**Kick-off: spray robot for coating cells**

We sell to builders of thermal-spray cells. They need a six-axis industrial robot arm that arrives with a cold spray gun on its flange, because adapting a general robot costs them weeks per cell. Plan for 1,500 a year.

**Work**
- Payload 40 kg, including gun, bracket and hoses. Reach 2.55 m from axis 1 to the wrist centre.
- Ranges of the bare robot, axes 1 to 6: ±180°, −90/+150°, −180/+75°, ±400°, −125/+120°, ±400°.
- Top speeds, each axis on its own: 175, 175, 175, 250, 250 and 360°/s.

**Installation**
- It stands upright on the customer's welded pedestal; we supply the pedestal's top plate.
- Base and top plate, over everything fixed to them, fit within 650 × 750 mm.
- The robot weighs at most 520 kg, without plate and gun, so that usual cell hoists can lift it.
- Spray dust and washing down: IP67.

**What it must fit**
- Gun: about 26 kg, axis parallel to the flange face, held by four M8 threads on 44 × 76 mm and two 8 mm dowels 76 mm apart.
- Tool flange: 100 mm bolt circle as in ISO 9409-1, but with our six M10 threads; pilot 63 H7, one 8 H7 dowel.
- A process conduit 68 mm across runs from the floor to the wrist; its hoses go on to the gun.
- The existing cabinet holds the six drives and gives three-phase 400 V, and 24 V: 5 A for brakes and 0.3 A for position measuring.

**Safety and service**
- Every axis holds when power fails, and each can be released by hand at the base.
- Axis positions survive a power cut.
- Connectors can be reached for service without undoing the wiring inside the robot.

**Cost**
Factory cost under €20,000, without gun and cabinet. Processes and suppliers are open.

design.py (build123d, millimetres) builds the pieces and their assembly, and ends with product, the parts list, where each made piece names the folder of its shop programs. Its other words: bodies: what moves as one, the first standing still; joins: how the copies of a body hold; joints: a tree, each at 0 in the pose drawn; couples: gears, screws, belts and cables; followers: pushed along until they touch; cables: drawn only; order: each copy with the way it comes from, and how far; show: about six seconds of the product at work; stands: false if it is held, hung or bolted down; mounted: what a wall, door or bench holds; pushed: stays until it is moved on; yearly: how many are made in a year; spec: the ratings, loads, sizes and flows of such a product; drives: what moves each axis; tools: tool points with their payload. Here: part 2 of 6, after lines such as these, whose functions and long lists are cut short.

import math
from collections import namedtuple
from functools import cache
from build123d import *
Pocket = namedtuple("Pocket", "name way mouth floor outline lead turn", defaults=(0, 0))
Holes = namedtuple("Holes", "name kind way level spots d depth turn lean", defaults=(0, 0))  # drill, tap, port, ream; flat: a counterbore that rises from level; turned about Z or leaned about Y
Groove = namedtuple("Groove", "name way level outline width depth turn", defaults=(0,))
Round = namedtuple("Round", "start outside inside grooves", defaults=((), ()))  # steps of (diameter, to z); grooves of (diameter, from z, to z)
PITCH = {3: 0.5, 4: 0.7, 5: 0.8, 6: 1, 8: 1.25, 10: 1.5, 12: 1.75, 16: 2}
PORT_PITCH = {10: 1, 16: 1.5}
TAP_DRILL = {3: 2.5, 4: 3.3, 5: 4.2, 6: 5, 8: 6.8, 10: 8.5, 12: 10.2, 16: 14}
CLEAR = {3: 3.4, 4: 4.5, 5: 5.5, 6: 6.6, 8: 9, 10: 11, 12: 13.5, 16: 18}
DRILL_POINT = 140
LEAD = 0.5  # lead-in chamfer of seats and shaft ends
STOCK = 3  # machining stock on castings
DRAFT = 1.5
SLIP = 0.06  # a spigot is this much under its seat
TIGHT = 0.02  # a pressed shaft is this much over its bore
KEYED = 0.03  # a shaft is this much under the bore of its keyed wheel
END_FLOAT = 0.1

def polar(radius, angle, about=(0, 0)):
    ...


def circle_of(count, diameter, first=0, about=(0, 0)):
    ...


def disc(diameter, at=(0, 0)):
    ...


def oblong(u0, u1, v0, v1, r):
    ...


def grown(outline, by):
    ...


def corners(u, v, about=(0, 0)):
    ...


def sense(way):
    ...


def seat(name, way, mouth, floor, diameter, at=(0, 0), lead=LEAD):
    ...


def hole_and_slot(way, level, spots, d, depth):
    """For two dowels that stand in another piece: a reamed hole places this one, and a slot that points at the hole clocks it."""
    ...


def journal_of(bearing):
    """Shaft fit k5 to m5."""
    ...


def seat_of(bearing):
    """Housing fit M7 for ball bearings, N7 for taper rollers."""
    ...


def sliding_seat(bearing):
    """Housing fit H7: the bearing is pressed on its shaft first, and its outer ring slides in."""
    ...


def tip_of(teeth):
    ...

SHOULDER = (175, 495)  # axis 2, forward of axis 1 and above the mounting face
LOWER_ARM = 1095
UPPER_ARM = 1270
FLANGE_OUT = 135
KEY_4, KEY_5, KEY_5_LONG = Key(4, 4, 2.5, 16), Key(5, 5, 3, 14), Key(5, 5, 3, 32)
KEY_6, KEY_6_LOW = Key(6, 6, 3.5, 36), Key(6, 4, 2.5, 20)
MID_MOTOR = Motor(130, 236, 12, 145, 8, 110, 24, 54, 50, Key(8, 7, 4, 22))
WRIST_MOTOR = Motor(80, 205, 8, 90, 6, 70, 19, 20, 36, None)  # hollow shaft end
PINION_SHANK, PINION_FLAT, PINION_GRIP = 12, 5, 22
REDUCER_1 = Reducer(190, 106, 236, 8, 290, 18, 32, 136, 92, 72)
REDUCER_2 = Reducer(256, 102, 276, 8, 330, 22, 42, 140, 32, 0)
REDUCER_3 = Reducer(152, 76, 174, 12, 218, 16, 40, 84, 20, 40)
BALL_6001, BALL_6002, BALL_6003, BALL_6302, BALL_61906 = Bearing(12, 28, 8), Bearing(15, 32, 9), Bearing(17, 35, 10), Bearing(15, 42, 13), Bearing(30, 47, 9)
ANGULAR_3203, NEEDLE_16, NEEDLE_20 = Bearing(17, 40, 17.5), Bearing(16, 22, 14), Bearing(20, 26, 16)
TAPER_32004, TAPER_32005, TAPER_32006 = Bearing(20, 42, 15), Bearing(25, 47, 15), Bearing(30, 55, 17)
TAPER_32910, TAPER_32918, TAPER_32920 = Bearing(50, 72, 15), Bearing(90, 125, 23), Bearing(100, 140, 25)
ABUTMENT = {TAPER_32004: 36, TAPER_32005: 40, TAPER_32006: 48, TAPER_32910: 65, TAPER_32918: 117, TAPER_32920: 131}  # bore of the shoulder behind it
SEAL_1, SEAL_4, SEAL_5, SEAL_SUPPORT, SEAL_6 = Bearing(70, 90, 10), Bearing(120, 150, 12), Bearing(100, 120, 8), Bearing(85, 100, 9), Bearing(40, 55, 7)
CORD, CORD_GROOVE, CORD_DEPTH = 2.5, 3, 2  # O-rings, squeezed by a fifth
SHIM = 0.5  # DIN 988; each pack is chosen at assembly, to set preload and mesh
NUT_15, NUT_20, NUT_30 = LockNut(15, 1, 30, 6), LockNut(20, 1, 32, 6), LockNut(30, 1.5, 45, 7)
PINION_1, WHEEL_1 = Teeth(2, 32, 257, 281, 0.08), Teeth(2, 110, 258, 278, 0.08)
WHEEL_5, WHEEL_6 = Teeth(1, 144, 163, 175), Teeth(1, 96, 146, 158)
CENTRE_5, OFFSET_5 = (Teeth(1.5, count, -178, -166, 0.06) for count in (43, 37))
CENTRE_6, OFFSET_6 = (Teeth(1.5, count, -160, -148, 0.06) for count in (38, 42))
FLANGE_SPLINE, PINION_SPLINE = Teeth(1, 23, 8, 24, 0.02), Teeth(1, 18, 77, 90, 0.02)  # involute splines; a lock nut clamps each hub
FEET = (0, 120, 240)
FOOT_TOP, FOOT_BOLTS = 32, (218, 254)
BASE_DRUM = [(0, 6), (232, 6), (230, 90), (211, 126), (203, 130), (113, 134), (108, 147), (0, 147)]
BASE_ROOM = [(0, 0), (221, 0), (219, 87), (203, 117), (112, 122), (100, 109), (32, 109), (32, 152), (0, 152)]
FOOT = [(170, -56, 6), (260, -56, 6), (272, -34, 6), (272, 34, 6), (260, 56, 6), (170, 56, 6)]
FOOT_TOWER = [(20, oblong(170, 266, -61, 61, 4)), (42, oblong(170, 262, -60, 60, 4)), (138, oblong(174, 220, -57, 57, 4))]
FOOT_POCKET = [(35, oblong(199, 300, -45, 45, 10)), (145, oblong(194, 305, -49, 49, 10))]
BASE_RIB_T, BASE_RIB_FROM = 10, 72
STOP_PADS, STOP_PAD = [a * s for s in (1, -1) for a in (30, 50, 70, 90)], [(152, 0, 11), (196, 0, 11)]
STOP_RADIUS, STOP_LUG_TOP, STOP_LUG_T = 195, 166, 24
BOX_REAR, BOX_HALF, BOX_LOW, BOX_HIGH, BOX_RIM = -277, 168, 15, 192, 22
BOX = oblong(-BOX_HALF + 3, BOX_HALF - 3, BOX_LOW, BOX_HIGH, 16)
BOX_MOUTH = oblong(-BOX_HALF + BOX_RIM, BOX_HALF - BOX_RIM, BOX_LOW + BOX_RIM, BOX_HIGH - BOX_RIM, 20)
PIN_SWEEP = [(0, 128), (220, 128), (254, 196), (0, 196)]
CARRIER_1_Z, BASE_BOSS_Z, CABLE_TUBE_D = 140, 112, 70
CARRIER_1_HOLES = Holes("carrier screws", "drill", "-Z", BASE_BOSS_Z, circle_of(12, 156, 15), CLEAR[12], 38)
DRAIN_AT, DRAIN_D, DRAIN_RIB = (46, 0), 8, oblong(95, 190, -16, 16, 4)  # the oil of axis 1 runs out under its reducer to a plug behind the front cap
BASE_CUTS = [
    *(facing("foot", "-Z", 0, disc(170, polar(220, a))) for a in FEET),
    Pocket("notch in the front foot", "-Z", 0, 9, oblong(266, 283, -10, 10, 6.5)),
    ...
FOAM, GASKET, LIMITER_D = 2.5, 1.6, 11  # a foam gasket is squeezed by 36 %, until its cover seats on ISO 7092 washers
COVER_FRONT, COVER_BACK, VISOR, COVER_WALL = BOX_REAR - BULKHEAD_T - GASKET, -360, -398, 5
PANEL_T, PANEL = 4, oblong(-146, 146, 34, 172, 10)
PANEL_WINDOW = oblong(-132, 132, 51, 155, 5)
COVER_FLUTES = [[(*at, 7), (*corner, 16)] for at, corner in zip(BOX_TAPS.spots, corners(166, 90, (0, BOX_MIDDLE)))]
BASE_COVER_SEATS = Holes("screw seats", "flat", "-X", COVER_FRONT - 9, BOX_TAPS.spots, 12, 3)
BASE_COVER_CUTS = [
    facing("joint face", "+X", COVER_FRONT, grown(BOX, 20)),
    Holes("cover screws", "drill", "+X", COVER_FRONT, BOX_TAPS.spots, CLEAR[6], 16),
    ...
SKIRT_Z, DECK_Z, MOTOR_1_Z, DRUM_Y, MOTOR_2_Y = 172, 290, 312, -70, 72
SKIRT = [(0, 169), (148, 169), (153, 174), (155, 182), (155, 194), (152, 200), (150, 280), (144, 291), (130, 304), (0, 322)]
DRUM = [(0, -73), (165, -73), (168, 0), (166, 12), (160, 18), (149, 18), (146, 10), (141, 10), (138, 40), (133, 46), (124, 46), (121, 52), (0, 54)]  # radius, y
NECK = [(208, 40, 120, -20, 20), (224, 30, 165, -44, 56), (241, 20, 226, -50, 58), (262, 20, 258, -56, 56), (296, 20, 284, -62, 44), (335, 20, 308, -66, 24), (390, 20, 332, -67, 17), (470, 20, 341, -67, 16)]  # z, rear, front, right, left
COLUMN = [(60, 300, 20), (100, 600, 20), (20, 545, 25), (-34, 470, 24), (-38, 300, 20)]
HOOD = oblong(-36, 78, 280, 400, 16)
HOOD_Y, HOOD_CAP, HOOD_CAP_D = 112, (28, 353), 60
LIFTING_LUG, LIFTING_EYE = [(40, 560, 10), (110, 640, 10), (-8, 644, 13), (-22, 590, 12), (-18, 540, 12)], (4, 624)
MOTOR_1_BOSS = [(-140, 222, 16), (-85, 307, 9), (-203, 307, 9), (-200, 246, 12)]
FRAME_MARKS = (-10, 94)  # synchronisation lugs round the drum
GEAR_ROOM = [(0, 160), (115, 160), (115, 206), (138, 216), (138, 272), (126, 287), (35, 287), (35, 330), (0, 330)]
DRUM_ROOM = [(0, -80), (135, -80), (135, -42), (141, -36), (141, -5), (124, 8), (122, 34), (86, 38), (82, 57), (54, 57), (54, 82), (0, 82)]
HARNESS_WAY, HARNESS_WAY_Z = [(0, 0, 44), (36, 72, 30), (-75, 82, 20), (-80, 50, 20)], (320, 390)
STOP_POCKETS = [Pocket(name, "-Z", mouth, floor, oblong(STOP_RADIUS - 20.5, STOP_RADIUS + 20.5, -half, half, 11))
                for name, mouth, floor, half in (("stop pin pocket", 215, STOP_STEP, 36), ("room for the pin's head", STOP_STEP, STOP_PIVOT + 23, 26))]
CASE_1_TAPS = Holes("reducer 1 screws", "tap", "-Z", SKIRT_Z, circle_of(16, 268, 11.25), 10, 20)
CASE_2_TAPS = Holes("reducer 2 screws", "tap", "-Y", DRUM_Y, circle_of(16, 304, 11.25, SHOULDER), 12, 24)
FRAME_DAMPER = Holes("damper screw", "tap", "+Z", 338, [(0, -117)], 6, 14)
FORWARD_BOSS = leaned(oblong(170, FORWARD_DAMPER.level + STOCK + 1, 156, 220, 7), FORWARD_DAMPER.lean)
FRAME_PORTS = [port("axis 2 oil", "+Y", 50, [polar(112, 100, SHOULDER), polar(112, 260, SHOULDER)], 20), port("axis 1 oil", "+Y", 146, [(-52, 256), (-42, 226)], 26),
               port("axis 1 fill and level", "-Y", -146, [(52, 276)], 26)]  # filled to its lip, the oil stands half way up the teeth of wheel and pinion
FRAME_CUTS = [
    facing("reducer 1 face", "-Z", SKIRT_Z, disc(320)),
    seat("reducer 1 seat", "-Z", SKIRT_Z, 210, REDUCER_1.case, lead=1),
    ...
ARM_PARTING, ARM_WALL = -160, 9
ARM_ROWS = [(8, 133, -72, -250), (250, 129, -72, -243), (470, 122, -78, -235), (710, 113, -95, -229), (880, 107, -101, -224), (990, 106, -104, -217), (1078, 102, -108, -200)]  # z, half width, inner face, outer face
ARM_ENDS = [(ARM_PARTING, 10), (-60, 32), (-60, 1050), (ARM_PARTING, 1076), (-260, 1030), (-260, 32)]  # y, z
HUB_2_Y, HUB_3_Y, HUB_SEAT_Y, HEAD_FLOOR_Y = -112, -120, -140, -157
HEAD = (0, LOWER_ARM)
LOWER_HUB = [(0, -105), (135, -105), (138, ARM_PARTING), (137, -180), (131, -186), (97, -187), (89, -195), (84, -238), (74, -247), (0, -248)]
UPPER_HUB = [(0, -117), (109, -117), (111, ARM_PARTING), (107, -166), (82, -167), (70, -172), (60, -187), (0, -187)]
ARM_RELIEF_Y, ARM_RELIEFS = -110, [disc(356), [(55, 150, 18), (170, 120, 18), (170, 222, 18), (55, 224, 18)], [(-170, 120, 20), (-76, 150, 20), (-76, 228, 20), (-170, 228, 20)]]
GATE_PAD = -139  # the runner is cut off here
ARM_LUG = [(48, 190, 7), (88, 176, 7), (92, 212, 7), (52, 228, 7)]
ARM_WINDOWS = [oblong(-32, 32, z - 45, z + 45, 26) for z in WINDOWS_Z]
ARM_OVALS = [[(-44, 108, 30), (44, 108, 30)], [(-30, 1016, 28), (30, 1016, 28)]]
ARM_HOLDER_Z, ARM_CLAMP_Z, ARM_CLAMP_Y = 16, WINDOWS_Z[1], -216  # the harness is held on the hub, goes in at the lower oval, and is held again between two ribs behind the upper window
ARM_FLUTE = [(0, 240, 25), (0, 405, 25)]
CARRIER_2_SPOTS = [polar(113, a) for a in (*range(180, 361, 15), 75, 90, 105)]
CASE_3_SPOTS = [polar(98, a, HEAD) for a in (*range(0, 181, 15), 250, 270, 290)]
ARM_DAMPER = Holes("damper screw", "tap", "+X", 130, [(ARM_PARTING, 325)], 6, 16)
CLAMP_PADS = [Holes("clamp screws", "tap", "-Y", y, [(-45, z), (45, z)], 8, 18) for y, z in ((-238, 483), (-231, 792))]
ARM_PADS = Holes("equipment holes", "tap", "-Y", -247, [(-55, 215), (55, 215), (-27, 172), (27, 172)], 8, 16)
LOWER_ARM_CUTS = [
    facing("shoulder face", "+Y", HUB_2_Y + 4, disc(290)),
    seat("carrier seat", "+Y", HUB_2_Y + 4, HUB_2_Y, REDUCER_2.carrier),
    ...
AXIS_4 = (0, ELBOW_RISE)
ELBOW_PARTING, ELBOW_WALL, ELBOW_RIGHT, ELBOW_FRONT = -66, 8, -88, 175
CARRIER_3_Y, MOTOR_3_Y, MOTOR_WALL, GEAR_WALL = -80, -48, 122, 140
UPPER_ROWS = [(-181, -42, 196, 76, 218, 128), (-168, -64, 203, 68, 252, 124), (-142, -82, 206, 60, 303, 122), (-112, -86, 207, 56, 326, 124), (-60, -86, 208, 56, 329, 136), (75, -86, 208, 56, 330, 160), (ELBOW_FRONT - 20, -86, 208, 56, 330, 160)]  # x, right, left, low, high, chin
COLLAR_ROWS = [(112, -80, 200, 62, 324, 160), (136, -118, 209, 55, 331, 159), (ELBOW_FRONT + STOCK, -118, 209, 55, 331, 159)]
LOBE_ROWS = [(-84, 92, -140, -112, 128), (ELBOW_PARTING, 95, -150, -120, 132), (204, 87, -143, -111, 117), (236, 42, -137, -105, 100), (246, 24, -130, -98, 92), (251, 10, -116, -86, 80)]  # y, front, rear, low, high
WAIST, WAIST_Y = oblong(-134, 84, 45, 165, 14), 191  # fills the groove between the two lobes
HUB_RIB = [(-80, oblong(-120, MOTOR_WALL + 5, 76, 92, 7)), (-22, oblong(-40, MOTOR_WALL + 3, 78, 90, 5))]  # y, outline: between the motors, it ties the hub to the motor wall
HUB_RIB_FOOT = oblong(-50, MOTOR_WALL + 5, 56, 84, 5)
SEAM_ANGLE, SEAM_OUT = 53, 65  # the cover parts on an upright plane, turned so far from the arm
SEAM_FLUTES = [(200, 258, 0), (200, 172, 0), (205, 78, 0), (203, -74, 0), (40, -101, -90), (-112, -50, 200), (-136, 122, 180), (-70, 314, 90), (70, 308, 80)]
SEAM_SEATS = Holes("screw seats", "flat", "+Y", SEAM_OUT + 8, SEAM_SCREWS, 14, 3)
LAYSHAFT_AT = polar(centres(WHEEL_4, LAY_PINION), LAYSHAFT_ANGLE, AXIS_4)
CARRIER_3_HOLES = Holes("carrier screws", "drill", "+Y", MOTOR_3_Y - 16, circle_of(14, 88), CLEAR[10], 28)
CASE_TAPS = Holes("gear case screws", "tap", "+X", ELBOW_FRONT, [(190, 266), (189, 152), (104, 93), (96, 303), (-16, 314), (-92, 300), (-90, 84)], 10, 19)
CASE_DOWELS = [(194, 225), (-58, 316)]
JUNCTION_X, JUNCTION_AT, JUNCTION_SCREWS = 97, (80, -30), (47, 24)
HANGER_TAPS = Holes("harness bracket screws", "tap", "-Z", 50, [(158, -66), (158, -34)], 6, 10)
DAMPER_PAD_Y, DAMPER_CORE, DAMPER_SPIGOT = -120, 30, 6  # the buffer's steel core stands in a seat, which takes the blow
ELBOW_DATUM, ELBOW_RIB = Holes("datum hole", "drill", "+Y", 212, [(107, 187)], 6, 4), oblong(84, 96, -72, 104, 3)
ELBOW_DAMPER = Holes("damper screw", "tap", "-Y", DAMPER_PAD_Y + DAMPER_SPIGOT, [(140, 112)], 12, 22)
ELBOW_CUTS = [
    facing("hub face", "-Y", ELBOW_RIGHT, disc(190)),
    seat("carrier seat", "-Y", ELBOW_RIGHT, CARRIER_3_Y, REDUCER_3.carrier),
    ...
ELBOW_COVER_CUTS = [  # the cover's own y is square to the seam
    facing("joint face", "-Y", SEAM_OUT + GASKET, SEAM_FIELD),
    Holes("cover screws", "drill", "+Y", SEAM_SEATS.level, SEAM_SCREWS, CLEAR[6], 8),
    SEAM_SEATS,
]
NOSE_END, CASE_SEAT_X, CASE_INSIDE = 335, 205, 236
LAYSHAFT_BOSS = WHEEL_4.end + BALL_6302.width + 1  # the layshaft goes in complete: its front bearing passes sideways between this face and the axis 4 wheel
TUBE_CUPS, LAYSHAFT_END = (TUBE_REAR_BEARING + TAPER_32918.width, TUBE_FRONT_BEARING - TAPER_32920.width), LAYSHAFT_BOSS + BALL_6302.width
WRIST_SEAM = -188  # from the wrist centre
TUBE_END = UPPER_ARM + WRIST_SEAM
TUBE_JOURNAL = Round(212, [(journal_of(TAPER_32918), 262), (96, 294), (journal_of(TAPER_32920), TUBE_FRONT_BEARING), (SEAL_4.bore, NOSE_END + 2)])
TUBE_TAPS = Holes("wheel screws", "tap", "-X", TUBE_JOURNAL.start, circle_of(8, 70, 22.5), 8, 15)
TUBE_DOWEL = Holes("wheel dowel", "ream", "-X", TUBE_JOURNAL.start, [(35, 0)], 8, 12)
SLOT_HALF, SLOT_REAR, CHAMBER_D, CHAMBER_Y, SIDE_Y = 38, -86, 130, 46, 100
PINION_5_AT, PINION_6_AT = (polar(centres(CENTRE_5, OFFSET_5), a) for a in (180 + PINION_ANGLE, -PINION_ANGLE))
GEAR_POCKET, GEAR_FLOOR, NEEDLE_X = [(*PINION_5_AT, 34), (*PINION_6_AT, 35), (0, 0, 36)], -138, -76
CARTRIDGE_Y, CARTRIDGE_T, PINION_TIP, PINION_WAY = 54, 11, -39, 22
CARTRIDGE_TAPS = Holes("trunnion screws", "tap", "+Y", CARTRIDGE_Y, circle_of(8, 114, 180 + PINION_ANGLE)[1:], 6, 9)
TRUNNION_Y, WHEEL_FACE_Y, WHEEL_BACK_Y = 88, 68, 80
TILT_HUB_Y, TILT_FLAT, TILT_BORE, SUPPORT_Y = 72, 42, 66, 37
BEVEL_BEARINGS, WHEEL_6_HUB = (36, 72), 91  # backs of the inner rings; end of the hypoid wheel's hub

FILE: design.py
TILT = Round(-48, [(SEAL_SUPPORT.bore, -36), (116, 36), (SEAL_5.bore, CHAMBER_Y), (70, TILT_HUB_Y), (32 - SLIP, TRUNNION_Y), (journal_of(TAPER_32005), 102)], [(seat_of(TAPER_32910), -SUPPORT_Y), (ABUTMENT[TAPER_32910], -16)])  # its z runs to the gear side
SUPPORT = Round(SUPPORT_Y, [(journal_of(TAPER_32910), SUPPORT_Y + TAPER_32910.width + SHIM), (58, CARTRIDGE_Y), (CHAMBER_D - SLIP, CARTRIDGE_Y + CARTRIDGE_T), (58, BEVEL_BEARINGS[1] - 2)],
                [(seat_of(TAPER_32004), BEVEL_BEARINGS[0] + TAPER_32004.width), (ABUTMENT[TAPER_32004], BEVEL_BEARINGS[1] - TAPER_32004.width), (seat_of(TAPER_32004), BEVEL_BEARINGS[1] - 2)])
SUPPORT_SEATS = Holes("screw seats", "flat", "+Z", CARTRIDGE_Y + 5, [(x, -z) for x, z in CARTRIDGE_TAPS.spots], 11, CARTRIDGE_T - 4)
SUPPORT_CUTS = [
    Pocket("notch for the hypoid pinion", "+Z", CARTRIDGE_Y + CARTRIDGE_T, CARTRIDGE_Y - 0.5, oblong(-80, PINION_TIP + 2, -PINION_6_AT[1] - PINION_WAY / 2 - 1, -PINION_6_AT[1] + PINION_WAY / 2 + 1, 5.5)),
    Holes("trunnion screws", "drill", "+Z", SUPPORT_SEATS.level, SUPPORT_SEATS.spots, CLEAR[6], 6),
    SUPPORT_SEATS,
]
NOSE_TAPS = Holes("nose screws", "tap", "+X", TILT_FLAT, corners(31, 27), 6, 12)
WHEEL_5_TAPS = Holes("hypoid wheel screws", "tap", "+Z", TILT_HUB_Y, circle_of(8, 52), 8, 15)
TAIL_X = -44
TILT_CUTS = [
    Pocket("nose flat", "+X", 60, TILT_FLAT, oblong(-62, 62, -36.5, 36.5, 11)),
    seat("nose seat", "+X", TILT_FLAT, -20, TILT_BORE),
    seat("tail bearing seat", "+X", -20, TAIL_X - 1, sliding_seat(BALL_6003)),
    NOSE_TAPS,
    WHEEL_5_TAPS,
]
NOSE_FLANGE, NOSE_FLANGE_TO, NOSE_BEARINGS = (96, 72), TILT_FLAT + 10, (50, 101)  # across and over the flats; backs of the inner rings
NOSE_RING = (TILT_BORE - 2 * CORD_DEPTH, 36, 36 + CORD_GROOVE)
NOSE = Round(TILT_FLAT - 8, [(TILT_BORE - KEYED, TILT_FLAT), (NOSE_FLANGE[0], NOSE_FLANGE_TO), (70, 112)],
             [(seat_of(TAPER_32006), NOSE_BEARINGS[0] + TAPER_32006.width), (ABUTMENT[TAPER_32006], NOSE_BEARINGS[1] - TAPER_32006.width), (seat_of(TAPER_32006), 112)], [NOSE_RING])
NOSE_CUTS = [
    *(Pocket("side flat", "-Z", TILT_FLAT - 1, NOSE_FLANGE_TO + 1, oblong(-50, 50, *sorted((s * NOSE_FLANGE[1] / 2, s * 60)), 11)) for s in (1, -1)),
    Holes("nose screws", "drill", "-Z", TILT_FLAT, NOSE_TAPS.spots, CLEAR[6], 11),
]
FLANGE_D, FLANGE_T, FLANGE_PILOT = 125, 17, 63
BEVEL_SEAT = 40  # the bevel wheel and its shim are clamped against this shoulder
FLANGE_THREADS = [(*NUT_20[:2], -1, FLANGE_SPLINE.start - 2), (*NUT_30[:2], BEVEL_SEAT, 53)]  # for the lock nuts: diameter, pitch, from, to
FLANGE_SHAFT = Round(TAIL_X, [(journal_of(BALL_6003), TAIL_X + BALL_6003.width), (18.7, -1), (NUT_20.d, FLANGE_SPLINE.start), (tip_of(FLANGE_SPLINE) - 0.01, BEVEL_SEAT), (NUT_30.d, 54), (journal_of(TAPER_32006), NOSE_BEARINGS[1]),
                              (SEAL_6.bore, 113), (72, FLANGE_OUT - FLANGE_T), (FLANGE_D, FLANGE_OUT)], (),
                     [(18.5, FLANGE_SPLINE.start - 2, FLANGE_SPLINE.start), (20.4, FLANGE_SPLINE.end, BEVEL_SEAT - 6)])  # run-outs of thread and hob
FLANGE_TAPS = Holes("tool screws", "tap", "+Z", FLANGE_OUT, circle_of(6, 100, 30), 10, FLANGE_T + 3)
FLANGE_DOWEL = Holes("tool dowel", "ream", "+Z", FLANGE_OUT, [(50, 0)], 8, 10)


def keyway(key, shaft, middle):
    """A DIN 6885 keyseat on the +x side of a shaft that lies along z."""
    reach = (key.length - key.width) / 2
    return Pocket("keyseat", "+X", shaft / 2 + 1, shaft / 2 - key.depth, [(0, middle - reach, key.width / 2), (0, middle + reach, key.width / 2)])


FLANGE_CUTS = [seat("pilot", "+Z", FLANGE_OUT, FLANGE_OUT - 7, FLANGE_PILOT), FLANGE_TAPS, FLANGE_DOWEL,
               Holes("driver hole", "drill", "+Z", FLANGE_OUT, [(-42.5, 0)], 8, FLANGE_T + 1)]  # turned over each nose screw, it lets the driver through

# ---------------------------------------------------------------- gear blanks and shafts
PINION_1_BLANK = Round(257, [(68, 281)], [(MID_MOTOR.shaft, 281)])
WHEEL_1_BLANK = Round(258, [(224, 278)], [(88, 278)])
WHEEL_1_HOLES = Holes("hub screws", "drill", "+Z", 278, circle_of(6, 106), CLEAR[6], 21)
SHANK_END = MOTOR_WALL + WRIST_MOTOR.reach
PINION_SHORT_BLANK = Round(SHANK_END - PINION_GRIP, [(PINION_SHANK + TIGHT, SHANK_END), (15, 145), (20, 159)])
PINION_LONG_BLANK = Round(SHANK_END - PINION_GRIP, [(PINION_SHANK + TIGHT, SHANK_END), (15, 162), (20, 176)])
PINION_CUTS = [Pocket("driving flat", "+X", 8, PINION_FLAT, oblong(-12, 12, SHANK_END - PINION_GRIP - 8, SHANK_END - PINION_GRIP + 8, 5))]
LAYSHAFT = Round(131, [(journal_of(BALL_6002), GEAR_WALL), (18 - KEYED, 184), (21.5, 196), (28.5, 228), (20, LAYSHAFT_BOSS), (journal_of(BALL_6302), LAYSHAFT_END)])
LAYSHAFT_KEY = (KEY_6, 18, 162)
LAY_WHEEL_BLANK = Round(GEAR_WALL, [(26, 141), (36, 146), (122, 158), (36, 184)], [(18, 184)])
WHEEL_4_BLANK = Round(198, [(201, 226), (102, CASE_INSIDE - SHIM)], [(seat_of(BALL_61906), 207), (42, TUBE_JOURNAL.start), (TAPER_32918.bore + SLIP, CASE_INSIDE - SHIM)])
WHEEL_4_CUTS = [Holes("tube screws", "drill", "-Z", 198, TUBE_TAPS.spots, CLEAR[8], 15), Holes("dowel", "ream", "-Z", 198, TUBE_DOWEL.spots, 8, 15)]
WHEEL_5_BLANK = Round(163, [(146, 175), (46, 195), (36, 198)], [(30, 198)])
INNER_FLOAT = 1  # the inner shaft's ball bearing stands so far off the floor of its seat, and takes no thrust
INNER_BEARING = GEAR_WALL - BALL_6001.width + INNER_FLOAT
WHEEL_6_BLANK = Round(INNER_BEARING + BALL_6001.width, [(18, 142), (26, 146), (98, 158)], [(12, 158)])
THRUST_WASHER = (16.2, 28, 1)  # one at each end of the outer shaft locates the inner one
OUTER_END = UPPER_ARM + CENTRE_6.start - THRUST_WASHER[2] - END_FLOAT
OUTER_SHAFT = Round(WHEEL_6.end + THRUST_WASHER[2], [(30 - KEYED, 198), (journal_of(BALL_61906), 207), (32, TUBE_END - BALL_61906.width), (journal_of(BALL_61906), TUBE_END), (30 - KEYED, OUTER_END)],
                    [(NEEDLE_16.outside, 174), (21, OUTER_END - 15), (NEEDLE_16.outside, OUTER_END)], [(28.6, 161.4, 163), (28.6, UPPER_ARM - 166, UPPER_ARM - 164.4)])
OUTER_KEYS = [(KEY_6_LOW, 30, 178), (KEY_6_LOW, 30, UPPER_ARM - 177)]
INNER_SHAFT = Round(INNER_BEARING - 3, [(journal_of(BALL_6001), 158), (16, UPPER_ARM - 160), (12 - KEYED, UPPER_ARM - 139)], (), [(11.5, INNER_BEARING - 1.1, INNER_BEARING), (11.5, UPPER_ARM - 142, UPPER_ARM - 140.9)])
INNER_KEYS = [(KEY_4, 12, 149.5), (KEY_4, 12, UPPER_ARM - 151)]
CENTRE_GEAR_5 = Round(WRIST_SEAM, [(36, -186), (44, -178), (tip_of(CENTRE_5), -166)], [(30, -166)])
CENTRE_GEAR_6 = Round(-160, [(tip_of(CENTRE_6), -148), (22, -142)], [(12, -142)])
OFFSET_GEAR_5 = Round(-178, [(tip_of(OFFSET_5), -166), (28, -142), (24, GEAR_FLOOR)], [(17, GEAR_FLOOR)])
OFFSET_GEAR_6 = Round(-160, [(tip_of(OFFSET_6), -148), (28, -142), (24, GEAR_FLOOR)], [(17, GEAR_FLOOR)])

HYPOID_5_KEY, HYPOID_6_KEY = (KEY_5_LONG, ANGULAR_3203.bore, -158), (KEY_5, ANGULAR_3203.bore, -149)
HYPOID_RIM = [(40, TILT_HUB_Y), (42, WHEEL_FACE_Y - 1.2), (62, WHEEL_FACE_Y), (62, WHEEL_BACK_Y)]

# ---------------------------------------------------------------- the reducers' screw holes, in their own frames
CASE_1_HOLES = Holes("case screws", "drill", "-Z", REDUCER_1.flange_from, CASE_1_TAPS.spots, CLEAR[10], 15)
CASE_2_HOLES = Holes("case screws", "drill", "-Z", REDUCER_2.flange_from, [(x - SHOULDER[0], z - SHOULDER[1]) for x, z in CASE_2_TAPS.spots], CLEAR[12], 21)
CASE_3_TAPS = Holes("case screws", "tap", "+Z", REDUCER_3.flange_to, [(x, z - LOWER_ARM) for x, z in CASE_3_SPOTS], 8, 25)
CARRIER_1_TAPS = Holes("carrier screws", "tap", "-Z", 0, CARRIER_1_HOLES.spots, 12, 21)
CARRIER_1_DRAIN = Holes("oil way", "drill", "-Z", 0, [DRAIN_AT], DRAIN_D, 0.3 * REDUCER_1.length + 1)
CARRIER_2_TAPS = Holes("carrier screws", "tap", "-Z", 0, [(x, -z) for x, z in CARRIER_2_SPOTS], 12, 21)
CARRIER_3_TAPS = Holes("carrier screws", "tap", "-Z", 0, CARRIER_3_HOLES.spots, 10, 17)
INPUT_1_TAPS = Holes("hub screws", "tap", "+Z", WHEEL_1.start - CARRIER_1_Z, WHEEL_1_HOLES.spots, 6, 11)

# ---------------------------------------------------------------- gun bracket and gun, from the wrist centre
BRACKET_T, BRACKET_HALF, BRACKET_PILOT, CHEEK_T = 16, 72, 4, 8
BRACKET_FRONT = FLANGE_OUT + BRACKET_T
BRACKET = [(32, -60, 8), (64, -36, 8), (64, 62, 8), (45, 78, 8), (-45, 78, 8), (-64, 62, 8), (-64, -36, 8), (-32, -60, 8)]
BRACKET_SCREWS = [(FLANGE_OUT + BRACKET_T / 2, z) for z in range(-32, 59, 18)]
BRACKET_CHEEK = [(141, -40, 6), (156, -40, 6), (306, 112, 6), (306, 190, 6), (288, 190, 6), (141, 64, 6)]
CHEEK_WINDOWS, CHEEK_WINDOW_D = [(184 + 34 * k, 41 + 35 * k) for k in range(3)], 32
SADDLE_X, SADDLE_Z = (294, 310), (108, 290)
SADDLE_SCREWS = [(sum(SADDLE_X) / 2, z) for z in (122, 150, 178)]
GUN_SCREWS = corners(22, 38, (0, 232))
WEB_FROM, WEB_ANGLE, WEB_LONG, WEB_T = (218, 28), 45.5, 100, 10
WEB_SCREWS = (20, 80)
GUN_X = 436
GUN_BODY = [(0, -44), (22, -44), (22, 18), (27, 20), (27, 56), (62, 112), (62, 124), (76, 124), (76, 150), (70, 152), (70, 322), (80, 326), (80, 362), (60, 364), (40, 378), (14, 382), (9, 384), (9, 444), (0, 444)]
GUN_BOLTS = 14
MANIFOLD_AT, MANIFOLD_DEEP, MANIFOLD_SCREWS = (52, 222), 44, [(52, 208), (52, 236)]
GUN_TAPS = Holes("gun screws", "tap", "-X", SADDLE_X[1] - GUN_X, GUN_SCREWS, 8, 18)
BOX_STUB, LAMP_STUB = Holes("terminal box", "port", "+X", 80, [(0, 344)], 16, 16), Holes("lamp", "port", "+X", 112, [(0, 358)], 16, 16)
GUN_FITTINGS = [(17, (-52, 0, 34), (52, 0, 34)), (11, (-48, 0, 2), (62, 0, -2)), (12, (32, 0, 370), (32, 0, 424)), (12, (-34, 0, 370), (-34, 0, 436)), (20, (-54, 26, 360), (-58, 26, 436)), (12, (-58, 26, 430), (-56, 26, 480)),
                (8, (0, 0, 440), (-6, 0, 490)), (8, (-5, 0, 486), (-24, 0, 532)), (18, (-28, 0, 526), (12, 0, 576)), (10, (8, 0, 571), (25, 0, 592)), (13, (-18, 0, 542), (-44, 0, 580))]  # gas unions, sensors and the powder injector
NOZZLE_FITTINGS = [(12, (0, 0, -241), (108, 0, -241)), (20, (48, 0, -241), (90, 0, -241)), (17, (104, 0, -251), (104, 0, -185)), (14, (-20, 14, -208), (-42, 28, -204)), (18, (-39, 26, -210), (-59, 50, -153)), (8, (19, 0, -243), (19, 0, -314))]
NOZZLE_CLAMP = [(14, (-4, 36, -205), (10, 36, -205)), (8, (-16, 37, -205), (22, 37, -205))]  # lug and screw
CHEEK_SCREWS = BRACKET_SCREWS + SADDLE_SCREWS + [polar(s, WEB_ANGLE, WEB_FROM) for s in WEB_SCREWS]
BRACKET_DOWELS, SADDLE_DOWELS, WEB_DOWELS = [(FLANGE_OUT + BRACKET_T / 2, z) for z in (-23, 49)], [(sum(SADDLE_X) / 2, z) for z in (131, 169)], (32, 68)
CHEEK_DOWELS, CHEEK_DOWEL_D = BRACKET_DOWELS + SADDLE_DOWELS + [polar(s, WEB_ANGLE, WEB_FROM) for s in WEB_DOWELS], 5
CHEEK_DOWEL_HOLE = 5.2  # a cheek drops over six dowels in three plates, which place it until its screws clamp
GUN_DOWELS = Holes("gun dowels", "ream", "-X", GUN_TAPS.level, [(0, 194), (0, 270)], 8, 12)
WEB, SADDLE = oblong(0, WEB_LONG, -BRACKET_HALF, BRACKET_HALF, 2), oblong(-BRACKET_HALF, BRACKET_HALF, *SADDLE_Z, 4)


def cheek_holes(screws, dowels):
    return [holes for way in ("+Y", "-Y") for holes in (Holes("cheek screws", "tap", way, BRACKET_HALF * sense(way), screws, 5, 14), Holes("cheek dowels", "ream", way, BRACKET_HALF * sense(way), dowels, CHEEK_DOWEL_D, 13))]


BRACKET_SEATS = Holes("screw seats", "flat", "+X", FLANGE_OUT + 10, FLANGE_TAPS.spots, 18, BRACKET_T - 9)
BRACKET_CUTS = [Holes("tool screws", "drill", "+X", BRACKET_FRONT, FLANGE_TAPS.spots, CLEAR[10], BRACKET_T + 0.3), BRACKET_SEATS, Holes("dowel", "ream", "-X", FLANGE_OUT, FLANGE_DOWEL.spots, 8, 9), *cheek_holes(BRACKET_SCREWS, BRACKET_DOWELS)]
WEB_CUTS = [Holes("tie holes", "drill", "+Z", WEB_T / 2, [(x, y) for x in (20, 50, 80) for y in (-40, 0, 40)], 7, WEB_T + 0.3), *cheek_holes([(s, 0) for s in WEB_SCREWS], [(s, 0) for s in WEB_DOWELS])]
SADDLE_CUTS = [Holes("gun screws", "drill", "-X", SADDLE_X[0], GUN_SCREWS, CLEAR[8], 16.3), Holes("manifold screws", "tap", "-X", SADDLE_X[0], MANIFOLD_SCREWS, 6, 13),
               *hole_and_slot("-X", SADDLE_X[0], GUN_DOWELS.spots, GUN_DOWELS.d, 17), *cheek_holes(SADDLE_SCREWS, SADDLE_DOWELS)]
CONDUIT_D, CLAMP_FOOT, CLAMP_AHEAD = 68, 10, 32
ARM_CLAMP_EYE, WRIST_CLAMP_EYE = (0, 124), (-26, 56)  # aside of the foot, and above it


# ================================================================ sketch and feature helpers
UP = (Align.CENTER, Align.CENTER, Align.MIN)


def point(way, u, v, w):
    return Vector({"X": (w, u, v), "Y": (u, w, v), "Z": (u, v, w)}[way[-1]])


def plane_at(way, level=0, at=(0, 0)):
    """The plane at that level, looking that way."""
    return Plane(point(way, *at, level), point(way, 1, 0, 0), point(way, 0, 0, sense(way)))


def corner_arcs(outline):
    """For each corner disc: the angles at which the band meets it and leaves it."""
    leaves = []
    for (u, v, r), (s, t, q) in zip(outline, outline[1:] + outline[:1]):
        leaves.append(math.degrees(math.atan2(t - v, s - u) - math.acos((r - q) / math.hypot(s - u, t - v))))
    return [(leaves[k - 1], leaves[k - 1] + (leaves[k] - leaves[k - 1]) % 360) for k in range(len(outline))]


def sketch_of(outline, way="Z", level=0):
    """The face inside an outline."""
    if len(outline) == 1:
        return Face(Wire.make_circle(outline[0][2], plane_at(way[-1], level, outline[0][:2])))
    arcs = [[point(way, *polar(r, a, (u, v)), level) for a in (start, (start + end) / 2, end)] for (u, v, r), (start, end) in zip(outline, corner_arcs(outline))]
    return Face(Wire([edge for arc, after in zip(arcs, arcs[1:] + arcs[:1]) for edge in (Edge.make_three_point_arc(*arc), Edge.make_line(arc[2], after[0]))]))


def prism(outline, way, start, end, mode=Mode.ADD):
    return extrude(sketch_of(outline, way, start), end - start, dir=point(way, 0, 0, 1), mode=mode)


def turned(profile, way="Z", at=(0, 0), mode=Mode.ADD):
    """Revolves a profile of (radius, level) about an axis through at."""
    half = Face(Wire.make_polygon([point(way, at[0], at[1] - r, w) for r, w in profile]))
    return revolve(half, Axis(point(way, *at, 0), point(way, 0, 0, 1)), mode=mode)


def lofted(rows, way, mode=Mode.ADD, ruled=True):
    return loft([sketch_of(outline, way, level) for level, outline in rows], ruled=ruled, mode=mode)


def drafted(outline, way, parting, *ends, edge=0, mode=Mode.ADD):
    """A boss that is widest at the parting and leans in toward each end, where its edge is rounded off."""
    rows = [(parting, outline)]
    for end in ends:
        lean, back = abs(end - parting) * math.tan(math.radians(DRAFT)), math.copysign(edge, parting - end)
        for angle in (0, 30, 60, 90) if edge else (90,):
            across, along = polar(1, angle)
            rows.append((end + back * (1 - along), grown(outline, -lean - edge * (1 - across))))
    return lofted(sorted(rows), way, mode)


def eased(rows, count=16):
    """Rows at even steps, on curves that pass through the given ones and never overshoot them."""
    rates = [[(v - u) / (b[0] - a[0]) for u, v in zip(a, b)] for a, b in zip(rows, rows[1:])]
    slopes = [rates[0], *([2 * p * q / (p + q) if p * q > 0 else 0 for p, q in zip(a, b)] for a, b in zip(rates, rates[1:])), rates[-1]]
    out = []
    for i in range(count):
        s = rows[0][0] + i * (rows[-1][0] - rows[0][0]) / (count - 1)
        k = min(sum(r[0] <= s for r in rows), len(rows) - 1) - 1
        h = rows[k + 1][0] - rows[k][0]
        t = (s - rows[k][0]) / h
        out.append([(1 + 2 * t) * (1 - t) ** 2 * a + t * (1 - t) ** 2 * h * p + t * t * (3 - 2 * t) * b + t * t * (t - 1) * h * q for a, b, p, q in zip(rows[k], rows[k + 1], slopes[k], slopes[k + 1])])
    return out


def pitch_of(holes):
    return (PORT_PITCH if holes.kind == "port" else PITCH)[holes.d]


def hole_sizes(holes):
    """Drill diameter, drilled depth, and the depth that is tapped or reamed."""
    if holes.kind == "tap":
        return TAP_DRILL[holes.d], holes.depth + 3 * pitch_of(holes), holes.depth
    if holes.kind == "port":
        return holes.d - pitch_of(holes), holes.depth + 4, min(holes.depth, round(1.6 * holes.d))
    if holes.kind == "ream":
        return holes.d - 0.2, holes.depth + 1.5, holes.depth
    return holes.d, holes.depth, 0


def cutter_of(cut):
    """The room that one machined feature takes out."""
    s = sense(cut.way)
    with BuildPart() as room:
        if isinstance(cut, Pocket) and cut.lead:
            (u, v, r), = cut.outline
            turned([(0, cut.floor), (r, cut.floor), (r, cut.mouth - s * cut.lead), (r + cut.lead + 0.2, cut.mouth + s * 0.2), (0, cut.mouth + s * 0.2)], cut.way, (u, v))
        elif isinstance(cut, Pocket):
            prism(cut.outline, cut.way, cut.floor, cut.mouth + s * 0.1)
        elif isinstance(cut, Groove):
            prism(grown(cut.outline, cut.width / 2), cut.way, cut.level - s * cut.depth, cut.level + s * 0.1)
            prism(grown(cut.outline, -cut.width / 2), cut.way, cut.level - s * cut.depth, cut.level + s * 0.1, Mode.SUBTRACT)
        elif cut.kind == "flat":
            prism(disc(cut.d), cut.way, cut.level, cut.level + s * cut.depth)
        else:
            drill, deep, sized = hole_sizes(cut)
            tip = deep + drill / 2 / math.tan(math.radians(DRILL_POINT / 2))
            wall = [(cut.d / 2, -0.1), (cut.d / 2, sized), (drill / 2, sized)] if sized else [(drill / 2, -0.1)]
            turned([(r, cut.level - s * w) for r, w in [(0, -0.1), *wall, (drill / 2, deep), (0, tip)]], cut.way)
    return [Rot(0, getattr(cut, "lean", 0), cut.turn) * Pos(point(cut.way, *at, 0)) * room.part.solid() for at in getattr(cut, "spots", [(0, 0)])]


def machine(cuts):
    """Takes faces, seats, grooves and holes out of the piece that is being built."""
    for kind in ((Pocket, Groove), Holes):
        rooms = [room for cut in cuts if isinstance(cut, kind) for room in cutter_of(cut)]
        if rooms:
            add(rooms, mode=Mode.SUBTRACT)


def stepped(start, steps, inside=False, open_end=True):
    """(radius, z) along the steps of a turned piece, with a lead-in on each standing edge."""
    s, line, z = -1 if inside else 1, [], start
    for k, (d, to) in enumerate(steps):
        before = s * (d - steps[k - 1][0]) / 2 if k else 9
        after = s * (d - steps[k + 1][0]) / 2 if k + 1 < len(steps) else 9 * open_end
        line += [(d / 2 - s * LEAD, z), (d / 2, z + LEAD)] if before > 2.5 * LEAD else [(d / 2, z)]
        line += [(d / 2, to - LEAD), (d / 2 - s * LEAD, to)] if after > 2.5 * LEAD else [(d / 2, to)]
        z = to
    return line


def round_body(piece):
    """Revolves a turned piece about z, and sinks its grooves."""
    end = piece.outside[-1][1]
    if not piece.inside:
        bore = [(0, piece.start), (0, end)]
    elif piece.inside[-1][1] == end:
        bore = stepped(piece.start, piece.inside, True)
    else:
        bore = stepped(piece.start, piece.inside, True, False) + [(0, piece.inside[-1][1]), (0, end)]
    turned(stepped(piece.start, piece.outside) + bore[::-1])
    for d, z0, z1 in piece.grooves:
        turned([(d / 2, z0), (d / 2 + 3, z0), (d / 2 + 3, z1), (d / 2, z1)], mode=Mode.SUBTRACT)


def flank(module, count, play, pressure=20):
    """(radius, half the tooth's angle) up an involute flank, from root to tip."""
    pitch, alpha = module * count / 2, math.radians(pressure)
    base, root, tip = pitch * math.cos(alpha), pitch - 1.25 * module, pitch + module
    half = (math.pi / 2 - play / 2 / module) / count + math.tan(alpha) - alpha
    radii = [max(base, root) + (tip - max(base, root)) * t for t in (0, 0.45, 1)]
    curve = [(r, math.degrees(half - math.tan(math.acos(base / r)) + math.acos(base / r))) for r in radii]
    return [(root, curve[0][1])] * (root < base) + curve


def hobbed(teeth):
    """Cuts involute teeth into the blank that is being built; a tooth stands on +x."""
    side, step, edges = flank(teeth.module, teeth.count, teeth.play), 360 / teeth.count, []
    beyond = side[-1][0] + 0.3 * teeth.module
    for k in range(teeth.count):
        rising, falling = ([(*polar(r, k * step + s * a), teeth.start) for r, a in side] for s in (-1, 1))
        crest, onward = (*polar(beyond, k * step), teeth.start), (*polar(side[0][0], (k + 1) * step - side[0][1]), teeth.start)
        for spots in (rising, falling):
            edges += [Edge.make_three_point_arc(*spots[-3:]), Edge.make_line(spots[-1], crest), *([Edge.make_line(*spots[:2])] if len(spots) > 3 else [])]
        edges.append(Edge.make_line(falling[0], onward))
    gaps = Face(Wire.make_circle(beyond + 2, Plane.XY.offset(teeth.start)), [Wire(edges)])
    extrude(gaps, teeth.end - teeth.start, dir=(0, 0, 1), mode=Mode.SUBTRACT)


def splined_bore(spline, start, end):
    """The room in a hub for its shaft's spline, with clearance at tip and root."""
    with BuildPart(mode=Mode.PRIVATE) as room:
        prism(disc(tip_of(spline) + 0.2), "Z", start - 1, end + 1)
        hobbed(spline._replace(start=start - 1, end=end + 1, play=-spline.play))
        prism(disc(spline.module * (spline.count - 1.6)), "Z", start - 1, end + 1)
    return room.part


def keyway_top(key, bore):
    return bore / 2 + key.height - key.depth + 0.3


def block(x0, x1, y0, y1, z0, z1, mode=Mode.ADD):
    return extrude(Face(Wire.make_polygon([(x0, y0, z0), (x1, y0, z0), (x1, y1, z0), (x0, y1, z0)])), z1 - z0, dir=(0, 0, 1), mode=mode)


def casting(skin, room, cuts):
    """A hollow casting, machined."""
    with BuildPart() as piece:
        add(skin)
        add(room, mode=Mode.SUBTRACT)
        machine(cuts)
    return piece.part


# ================================================================ base
def rear_box(wall):
    with BuildPart() as box:
        if wall:
            prism(oblong(BOX_REAR + 20, -110, -BOX_HALF + wall + 3, BOX_HALF - wall - 3, 10), "Z", BOX_LOW + wall, BOX_HIGH - wall)
        else:
            drafted(oblong(BOX_REAR - 40, -100, -BOX_HALF, BOX_HALF, 20), "Z", BOX_LOW, BOX_HIGH, edge=10)
            block(BOX_REAR - 50, BOX_REAR - STOCK, -200, 200, 0, 200, Mode.SUBTRACT)
        turned([(r and r + wall, z - wall) for r, z in PIN_SWEEP], mode=Mode.SUBTRACT)
    return box.part


@cache
def base_skin():
    with BuildPart() as foot:
        drafted(FOOT, "Z", -STOCK, FOOT_TOP + STOCK)
        lofted(FOOT_TOWER, "Z")
    with BuildPart() as pocket:
        lofted(FOOT_POCKET, "Z")
    with BuildPart() as pad:
        drafted(STOP_PAD, "Z", 120, 138, edge=2)
    with BuildPart() as skin:
        turned(BASE_DRUM)
        add(rear_box(0))
        add([Rot(0, 0, a) * foot.part for a in FEET])
        add([Rot(0, 0, a) * pocket.part for a in FEET], mode=Mode.SUBTRACT)
        add([Rot(0, 0, a) * pad.part for a in STOP_PADS])
        drafted(DRAIN_RIB, "Z", 120, 137, edge=3)
        lofted([(30, oblong(180, 200.7, -26, 26, 3)), (142, oblong(183, 198.5, -22, 22, 3))], "Z")  # vent boss
        drafted(oblong(-STOP_RADIUS - 20, -STOP_RADIUS + 20, -STOP_LUG_T / 2, STOP_LUG_T / 2, 4), "Z", 120, STOP_LUG_TOP)  # the stop pin meets this lug
    return skin.part


@cache
def base_room():
    with BuildPart() as tower:
        prism(oblong(184, 300, -57, 57, 14), "Z", -10, 200)
    with BuildPart() as rib:
        prism([(100, 125, 4), (130, BASE_RIB_FROM + 20, 4), (235, BASE_RIB_FROM - 30, 4), (235, 125, 4)], "Y", -BASE_RIB_T / 2, BASE_RIB_T / 2)
    with BuildPart() as room:
        turned(BASE_ROOM)
        add(rear_box(10))
        prism(BOX_MOUTH, "X", BOX_REAR - 10, BOX_REAR + 25)
        prism(DRAIN_RIB, "Z", BASE_BOSS_Z - STOCK, 130, Mode.SUBTRACT)
        add([Rot(0, 0, a) * tower.part for a in FEET], mode=Mode.SUBTRACT)
        add([Rot(0, 0, a + side) * rib.part for a in FEET for side in (-25, 25)], mode=Mode.SUBTRACT)
    return room.part


def make_base():
    return casting(base_skin(), base_room(), BASE_CUTS)


@cache
def base_cover_skin():
    with BuildPart() as skin:
        drafted(BOX, "X", COVER_FRONT + 2, COVER_BACK + 1, edge=6)
        drafted(grown(PANEL, 1), "X", COVER_BACK + 4, COVER_BACK - 2)
        lofted([(COVER_BACK + 12, oblong(-138, 138, 180, 189.5, 3)), (VISOR, oblong(-130, 130, 181, 186, 2))], "X")  # visor over the plugs
        for outline in COVER_FLUTES:
            lofted([(COVER_BACK - 4, grown(outline, 1.5)), (BASE_COVER_SEATS.level - 1.5, outline)], "X", Mode.SUBTRACT)
    return skin.part


@cache
def base_cover_room():
    with BuildPart() as room:
        drafted(grown(BOX, -COVER_WALL), "X", COVER_FRONT + 4, COVER_BACK + 7.5, edge=3)
        for outline in COVER_FLUTES:
            drafted(grown(outline, COVER_WALL + 1.5), "X", COVER_BACK, COVER_FRONT + 6, mode=Mode.SUBTRACT)
        drafted(grown(PANEL_WINDOW, 0.5), "X", COVER_BACK + 10, COVER_BACK - 4)
    return room.part


def make_base_cover():
    return casting(base_cover_skin(), base_cover_room(), BASE_COVER_CUTS)


# ================================================================ frame
def neck_section(rear, front, right, left, r=12):
    nose = min(14, (left - right) / 4)
    return [(front - r - nose, right + r, r), (front - r, 0, r), (front - r - 0.9 * (left - r), left - r, r), (rear + r + 3, left - r, r), (rear + r, 0, r), (rear + r + 3, right + r, r)]

@cache
def frame_skin():
    x, z = SHOULDER
    with BuildPart() as mark:
        drafted(oblong(155, 180, -14, 14, 4), "Y", 0, -34, 24, edge=2)
    with BuildPart() as skin:
        turned(SKIRT)
        turned(DRUM, "Y", SHOULDER)
        lofted([(row[0], neck_section(*row[1:])) for row in eased(NECK, 20)], "Z", ruled=False)
        drafted(COLUMN, "Y", 0, -64, 34, edge=10)
        drafted(HOOD, "Y", 0, HOOD_Y, edge=8)
        drafted(disc(76, HOOD_CAP), "Y", HOOD_Y - 10, HOOD_Y + 5)
        drafted(MOTOR_1_BOSS, "Y", 0, -69, 69, edge=5)
        drafted(oblong(x - 90, x + 90, z - 90, z + 90, 22), "Y", 40, MOTOR_2_Y + STOCK)
        drafted(LIFTING_LUG, "Y", 0, -13, 13, edge=4)
        drafted(oblong(-28, 28, 285, FRAME_DAMPER.level + 4, 5), "Y", -50, -141)
        drafted(FORWARD_BOSS, "Y", -38, -106, edge=3)
        add([Pos(x, 0, z) * Rot(0, -a, 0) * mark.part for a in FRAME_MARKS])
        for *_, holes in FRAME_PORTS:
            for at in holes.spots:
                drafted(disc(29, at), "Y", holes.level - 22 * sense(holes.way), holes.level + 4 * sense(holes.way))
    return skin.part


@cache
def frame_room():
    with BuildPart() as hollow:  # inside the column
        prism([(150, 310, 12), (150, 420, 12), (20, 520, 12), (-35, 465, 12), (-35, 335, 12)], "Y", -50, 2)
        prism(disc(310, SHOULDER), "Y", -60, 10, Mode.SUBTRACT)
    with BuildPart() as room:
        turned(GEAR_ROOM)
        prism(HARNESS_WAY, "Z", *HARNESS_WAY_Z)
        add(hollow.part)
        for pocket in STOP_POCKETS:
            prism(grown(pocket.outline, -STOCK), "Z", SKIRT_Z, pocket.floor - STOCK)
        turned(DRUM_ROOM, "Y", SHOULDER)
    return room.part


def make_frame():
    return casting(frame_skin(), frame_room(), FRAME_CUTS)


# ================================================================ lower arm
def arm_section(half, inner, outer):
    side = [(half - 52, outer + 22, 22), (half - 20, ARM_PARTING, 20), (half - 43, inner - 34, 34)]
    return side + [(-x, y, r) for x, y, r in side[::-1]]


@cache
def lower_arm_skin():
    with BuildPart() as skin:
        lofted([(row[0], arm_section(*row[1:])) for row in eased(ARM_ROWS)], "Z", ruled=False)
        extrude(Face(Wire.make_polygon([(-150, y, z) for y, z in ARM_ENDS])), 300, dir=(1, 0, 0), mode=Mode.INTERSECT)
        for outline in ARM_RELIEFS:
            lofted([(ARM_RELIEF_Y, outline), (-60, grown(outline, 5))], "Y", Mode.SUBTRACT)
        turned([(0, HUB_3_Y - 2), (116, HUB_3_Y - 2), (130, -95), (0, -95)], "Y", HEAD, Mode.SUBTRACT)
        turned(LOWER_HUB, "Y")
        turned(UPPER_HUB, "Y", HEAD)
        drafted(oblong(-23, 23, GATE_PAD, -120, 3), "Y", ARM_PARTING, ARM_PARTING - 15, ARM_PARTING + 15)
        drafted(ARM_LUG, "Y", ARM_RELIEF_Y - 4, -76, edge=3)
        drafted(oblong(110, ARM_DAMPER.level + STOCK, 294, 356, 5), "Y", ARM_PARTING, ARM_PARTING - 24, ARM_PARTING + 24)
        lofted([(-250, grown(ARM_FLUTE, 6)), (-235.5, ARM_FLUTE)], "Y", Mode.SUBTRACT)
        for pads in (ARM_PADS, *CLAMP_PADS):
            for at in pads.spots:
                drafted(disc(24, at), "Y", pads.level + 10, pads.level - 2)
    return skin.part


@cache
def lower_arm_room():
    with BuildPart() as room:
        lofted([(row[0], grown(arm_section(*row[1:]), -ARM_WALL)) for row in eased(ARM_ROWS)], "Z", ruled=False)
        block(-150, 150, -260, -60, 42, 1040, Mode.INTERSECT)
        for outline in ARM_RELIEFS:
            prism(grown(outline, ARM_WALL + 4), "Y", ARM_RELIEF_Y - ARM_WALL, -60, Mode.SUBTRACT)
        prism(disc(272), "Y", HUB_SEAT_Y - STOCK, -60, Mode.SUBTRACT)
        prism(disc(270, HEAD), "Y", HUB_SEAT_Y - STOCK, -60, Mode.SUBTRACT)
        prism(disc(REDUCER_3.case + 2 * ARM_WALL, HEAD), "Y", HEAD_FLOOR_Y - 8, -60, Mode.SUBTRACT)
        prism(oblong(-34, 34, ARM_CLAMP_Z - 21, ARM_CLAMP_Z + 21, 5), "Y", -235, ARM_CLAMP_Y, Mode.SUBTRACT)
        for s in (1, -1):
            prism(oblong(-26, 26, *sorted((ARM_CLAMP_Z + s * 13, ARM_CLAMP_Z + s * 19)), 2), "Y", -235, ARM_CLAMP_Y + 3, Mode.SUBTRACT)
        lofted([(-250, grown(ARM_FLUTE, 22)), (-226, grown(ARM_FLUTE, 2))], "Y", Mode.SUBTRACT)
        turned([(0, -100), (82, -100), (80, -180), (74, -232), (68, -237), (0, -237)], "Y")
        for outline in ARM_WINDOWS:
            prism(outline, "Y", -130, -66)
        for outline in ARM_OVALS:
            prism(outline, "Y", -180, -256)
    return room.part


def make_lower_arm():
    return casting(lower_arm_skin(), lower_arm_room(), LOWER_ARM_CUTS)


# ================================================================ elbow
def elbow_section(right, left, low, high, chin):
    r = max(ELBOW_PARTING - right, 20)
    return [(right + r, low + r, r), (70, low + 46, 40), (left - 35, chin, 35), (left - 35, high - 66, 35), (70, high - 45, 40), (right + r, high - r, r)]


def lobe_section(front, rear, low, high):
    return [(front - 24, low + 24, 24), (front - 24, high - 24, 24), (rear + 34, 0.62 * high - 22, 34), (rear + 72, low + 50, 44)]


COLLAR = elbow_section(*COLLAR_ROWS[-1][1:])
SEAM = Rot(0, 0, SEAM_ANGLE)


def case_section(by, drop):
    return [(y, z - drop * share, r + by) for (y, z, r), share in zip(COLLAR, (0, 0, 0, 0, 0.5, 1.4))]


@cache
def elbow_shape(wall):
    """Housing and cover as one body, or the room inside them."""
    with BuildPart() as shape:
        lofted([(row[0] + wall, grown(elbow_section(*row[1:]), -wall)) for row in eased(UPPER_ROWS, 34)], "X", ruled=False)
        if wall:
            block(-200, MOTOR_WALL - STOCK, -100, 220, 40, 340, Mode.INTERSECT)
        first, last = LOBE_ROWS[0][0], LOBE_ROWS[-1][0]
        lofted([(y + wall * ((y == first) - (y > last - 30)), grown(lobe_section(*sizes), -wall)) for y, *sizes in LOBE_ROWS], "Y")
        drafted(grown(WAIST, -wall), "Y", 30, WAIST_Y - wall)
    return shape.part


def seam_side(start, end):
    with BuildPart() as side:
        block(-400, 400, start, end, -200, 400)
    return SEAM * side.part


def flutes(r, start, end):
    """The cover's screw flutes, or the bosses round them; they widen from start to end."""
    shapes = []
    for u, z, away in SEAM_FLUTES:
        outline = [(u, z, r), (*polar(24, away, (u, z)), r + 3)]
        with BuildPart() as flute:
            lofted([(start, outline), (end, grown(outline, abs(end - start) * math.tan(math.radians(DRAFT))))], "Y")
        shapes.append(flute.part)
    return shapes


@cache
def elbow_skin():
    y, z = JUNCTION_AT
    with BuildPart() as skin:
        add(elbow_shape(0))
        add(seam_side(SEAM_OUT + STOCK, 400), mode=Mode.SUBTRACT)
        lofted([(x, elbow_section(*sizes)) for x, *sizes in COLLAR_ROWS], "X")
        drafted(disc(176), "Y", -78, ELBOW_RIGHT - STOCK)
        drafted(disc(44, ELBOW_DAMPER.spots[0]), "Y", -80, DAMPER_PAD_Y - 2)
        drafted(disc(26, ELBOW_DATUM.spots[0]), "Y", 202, ELBOW_DATUM.level, edge=1)
        drafted(ELBOW_RIB, "Y", 143, 168)
        drafted(oblong(y - 58, y + 58, z - 35, z + 35, 8), "X", 85, JUNCTION_X + STOCK)
        drafted(oblong(146, 171, -80, -20, 6), "Z", 62, HANGER_TAPS.level - 2)
    return skin.part


def gear_room(start, end, boss_d, drop=0):
    """The room for the wrist drives' gears, in housing and gear case alike."""
    with BuildPart() as room:
        lofted([(start, grown(COLLAR, -ELBOW_WALL - 1)), (end, case_section(-ELBOW_WALL - 3, drop))], "X")
        for at, d in [(at, boss_d) for at in CASE_TAPS.spots] + [(at, 22) for at in CASE_DOWELS]:
            away = math.degrees(math.atan2(at[1] - 195, at[0] - 45))
            prism([(*at, d / 2), (*polar(30, away, at), d / 2 + 9)], "X", start, end, Mode.SUBTRACT)
    return room.part


@cache
def elbow_room():
    with BuildPart() as room:
        add(elbow_shape(ELBOW_WALL))
        add(seam_side(SEAM_OUT + 10, 400), mode=Mode.SUBTRACT)
        add([SEAM * boss for boss in flutes(9, SEAM_OUT + 12, SEAM_OUT - 21)], mode=Mode.SUBTRACT)
        prism(oblong(-70, 62, -70, 70, 32), "Y", -90, MOTOR_3_Y + STOCK, Mode.SUBTRACT)
        prism(disc(172), "Y", -90, -70, Mode.SUBTRACT)
        lofted(HUB_RIB, "Y", Mode.SUBTRACT)
        drafted(HUB_RIB_FOOT, "Y", -90, MOTOR_3_Y - STOCK, mode=Mode.SUBTRACT)
        add(gear_room(ELBOW_FRONT + 10, GEAR_WALL - 1, 26))
        for at in (AXIS_4, LAYSHAFT_AT):
            prism(disc(48, at), "X", GEAR_WALL - 5, GEAR_WALL + STOCK, Mode.SUBTRACT)
        turned([(0, DAMPER_PAD_Y), (20, DAMPER_PAD_Y), (20, -100), (13, -78), (0, -78)], "Y", ELBOW_DAMPER.spots[0], Mode.SUBTRACT)
        prism(oblong(135, 169, -80, -22, 8), "Z", 50, 70, Mode.SUBTRACT)
    return room.part


def make_elbow_housing():
    return casting(elbow_skin(), elbow_room(), ELBOW_CUTS)


@cache
def elbow_cover_skin():
    with BuildPart() as skin:
        add(SEAM.inverse() * elbow_shape(0))
        block(-400, 400, -400, SEAM_OUT + GASKET - 2, -200, 400, Mode.SUBTRACT)
        add(flutes(7.5, SEAM_SEATS.level + 1, SEAM_OUT + 220), mode=Mode.SUBTRACT)
    return skin.part


@cache
def elbow_cover_room():
    with BuildPart() as room:
        add(SEAM.inverse() * elbow_shape(COVER_WALL))
        block(-400, 400, -400, SEAM_OUT - 4, -200, 400, Mode.SUBTRACT)
        add(flutes(12, SEAM_OUT - 6, SEAM_OUT + 220), mode=Mode.SUBTRACT)
    return room.part


@cache
def make_elbow_cover():
    return casting(elbow_cover_skin(), elbow_cover_room(), ELBOW_COVER_CUTS)
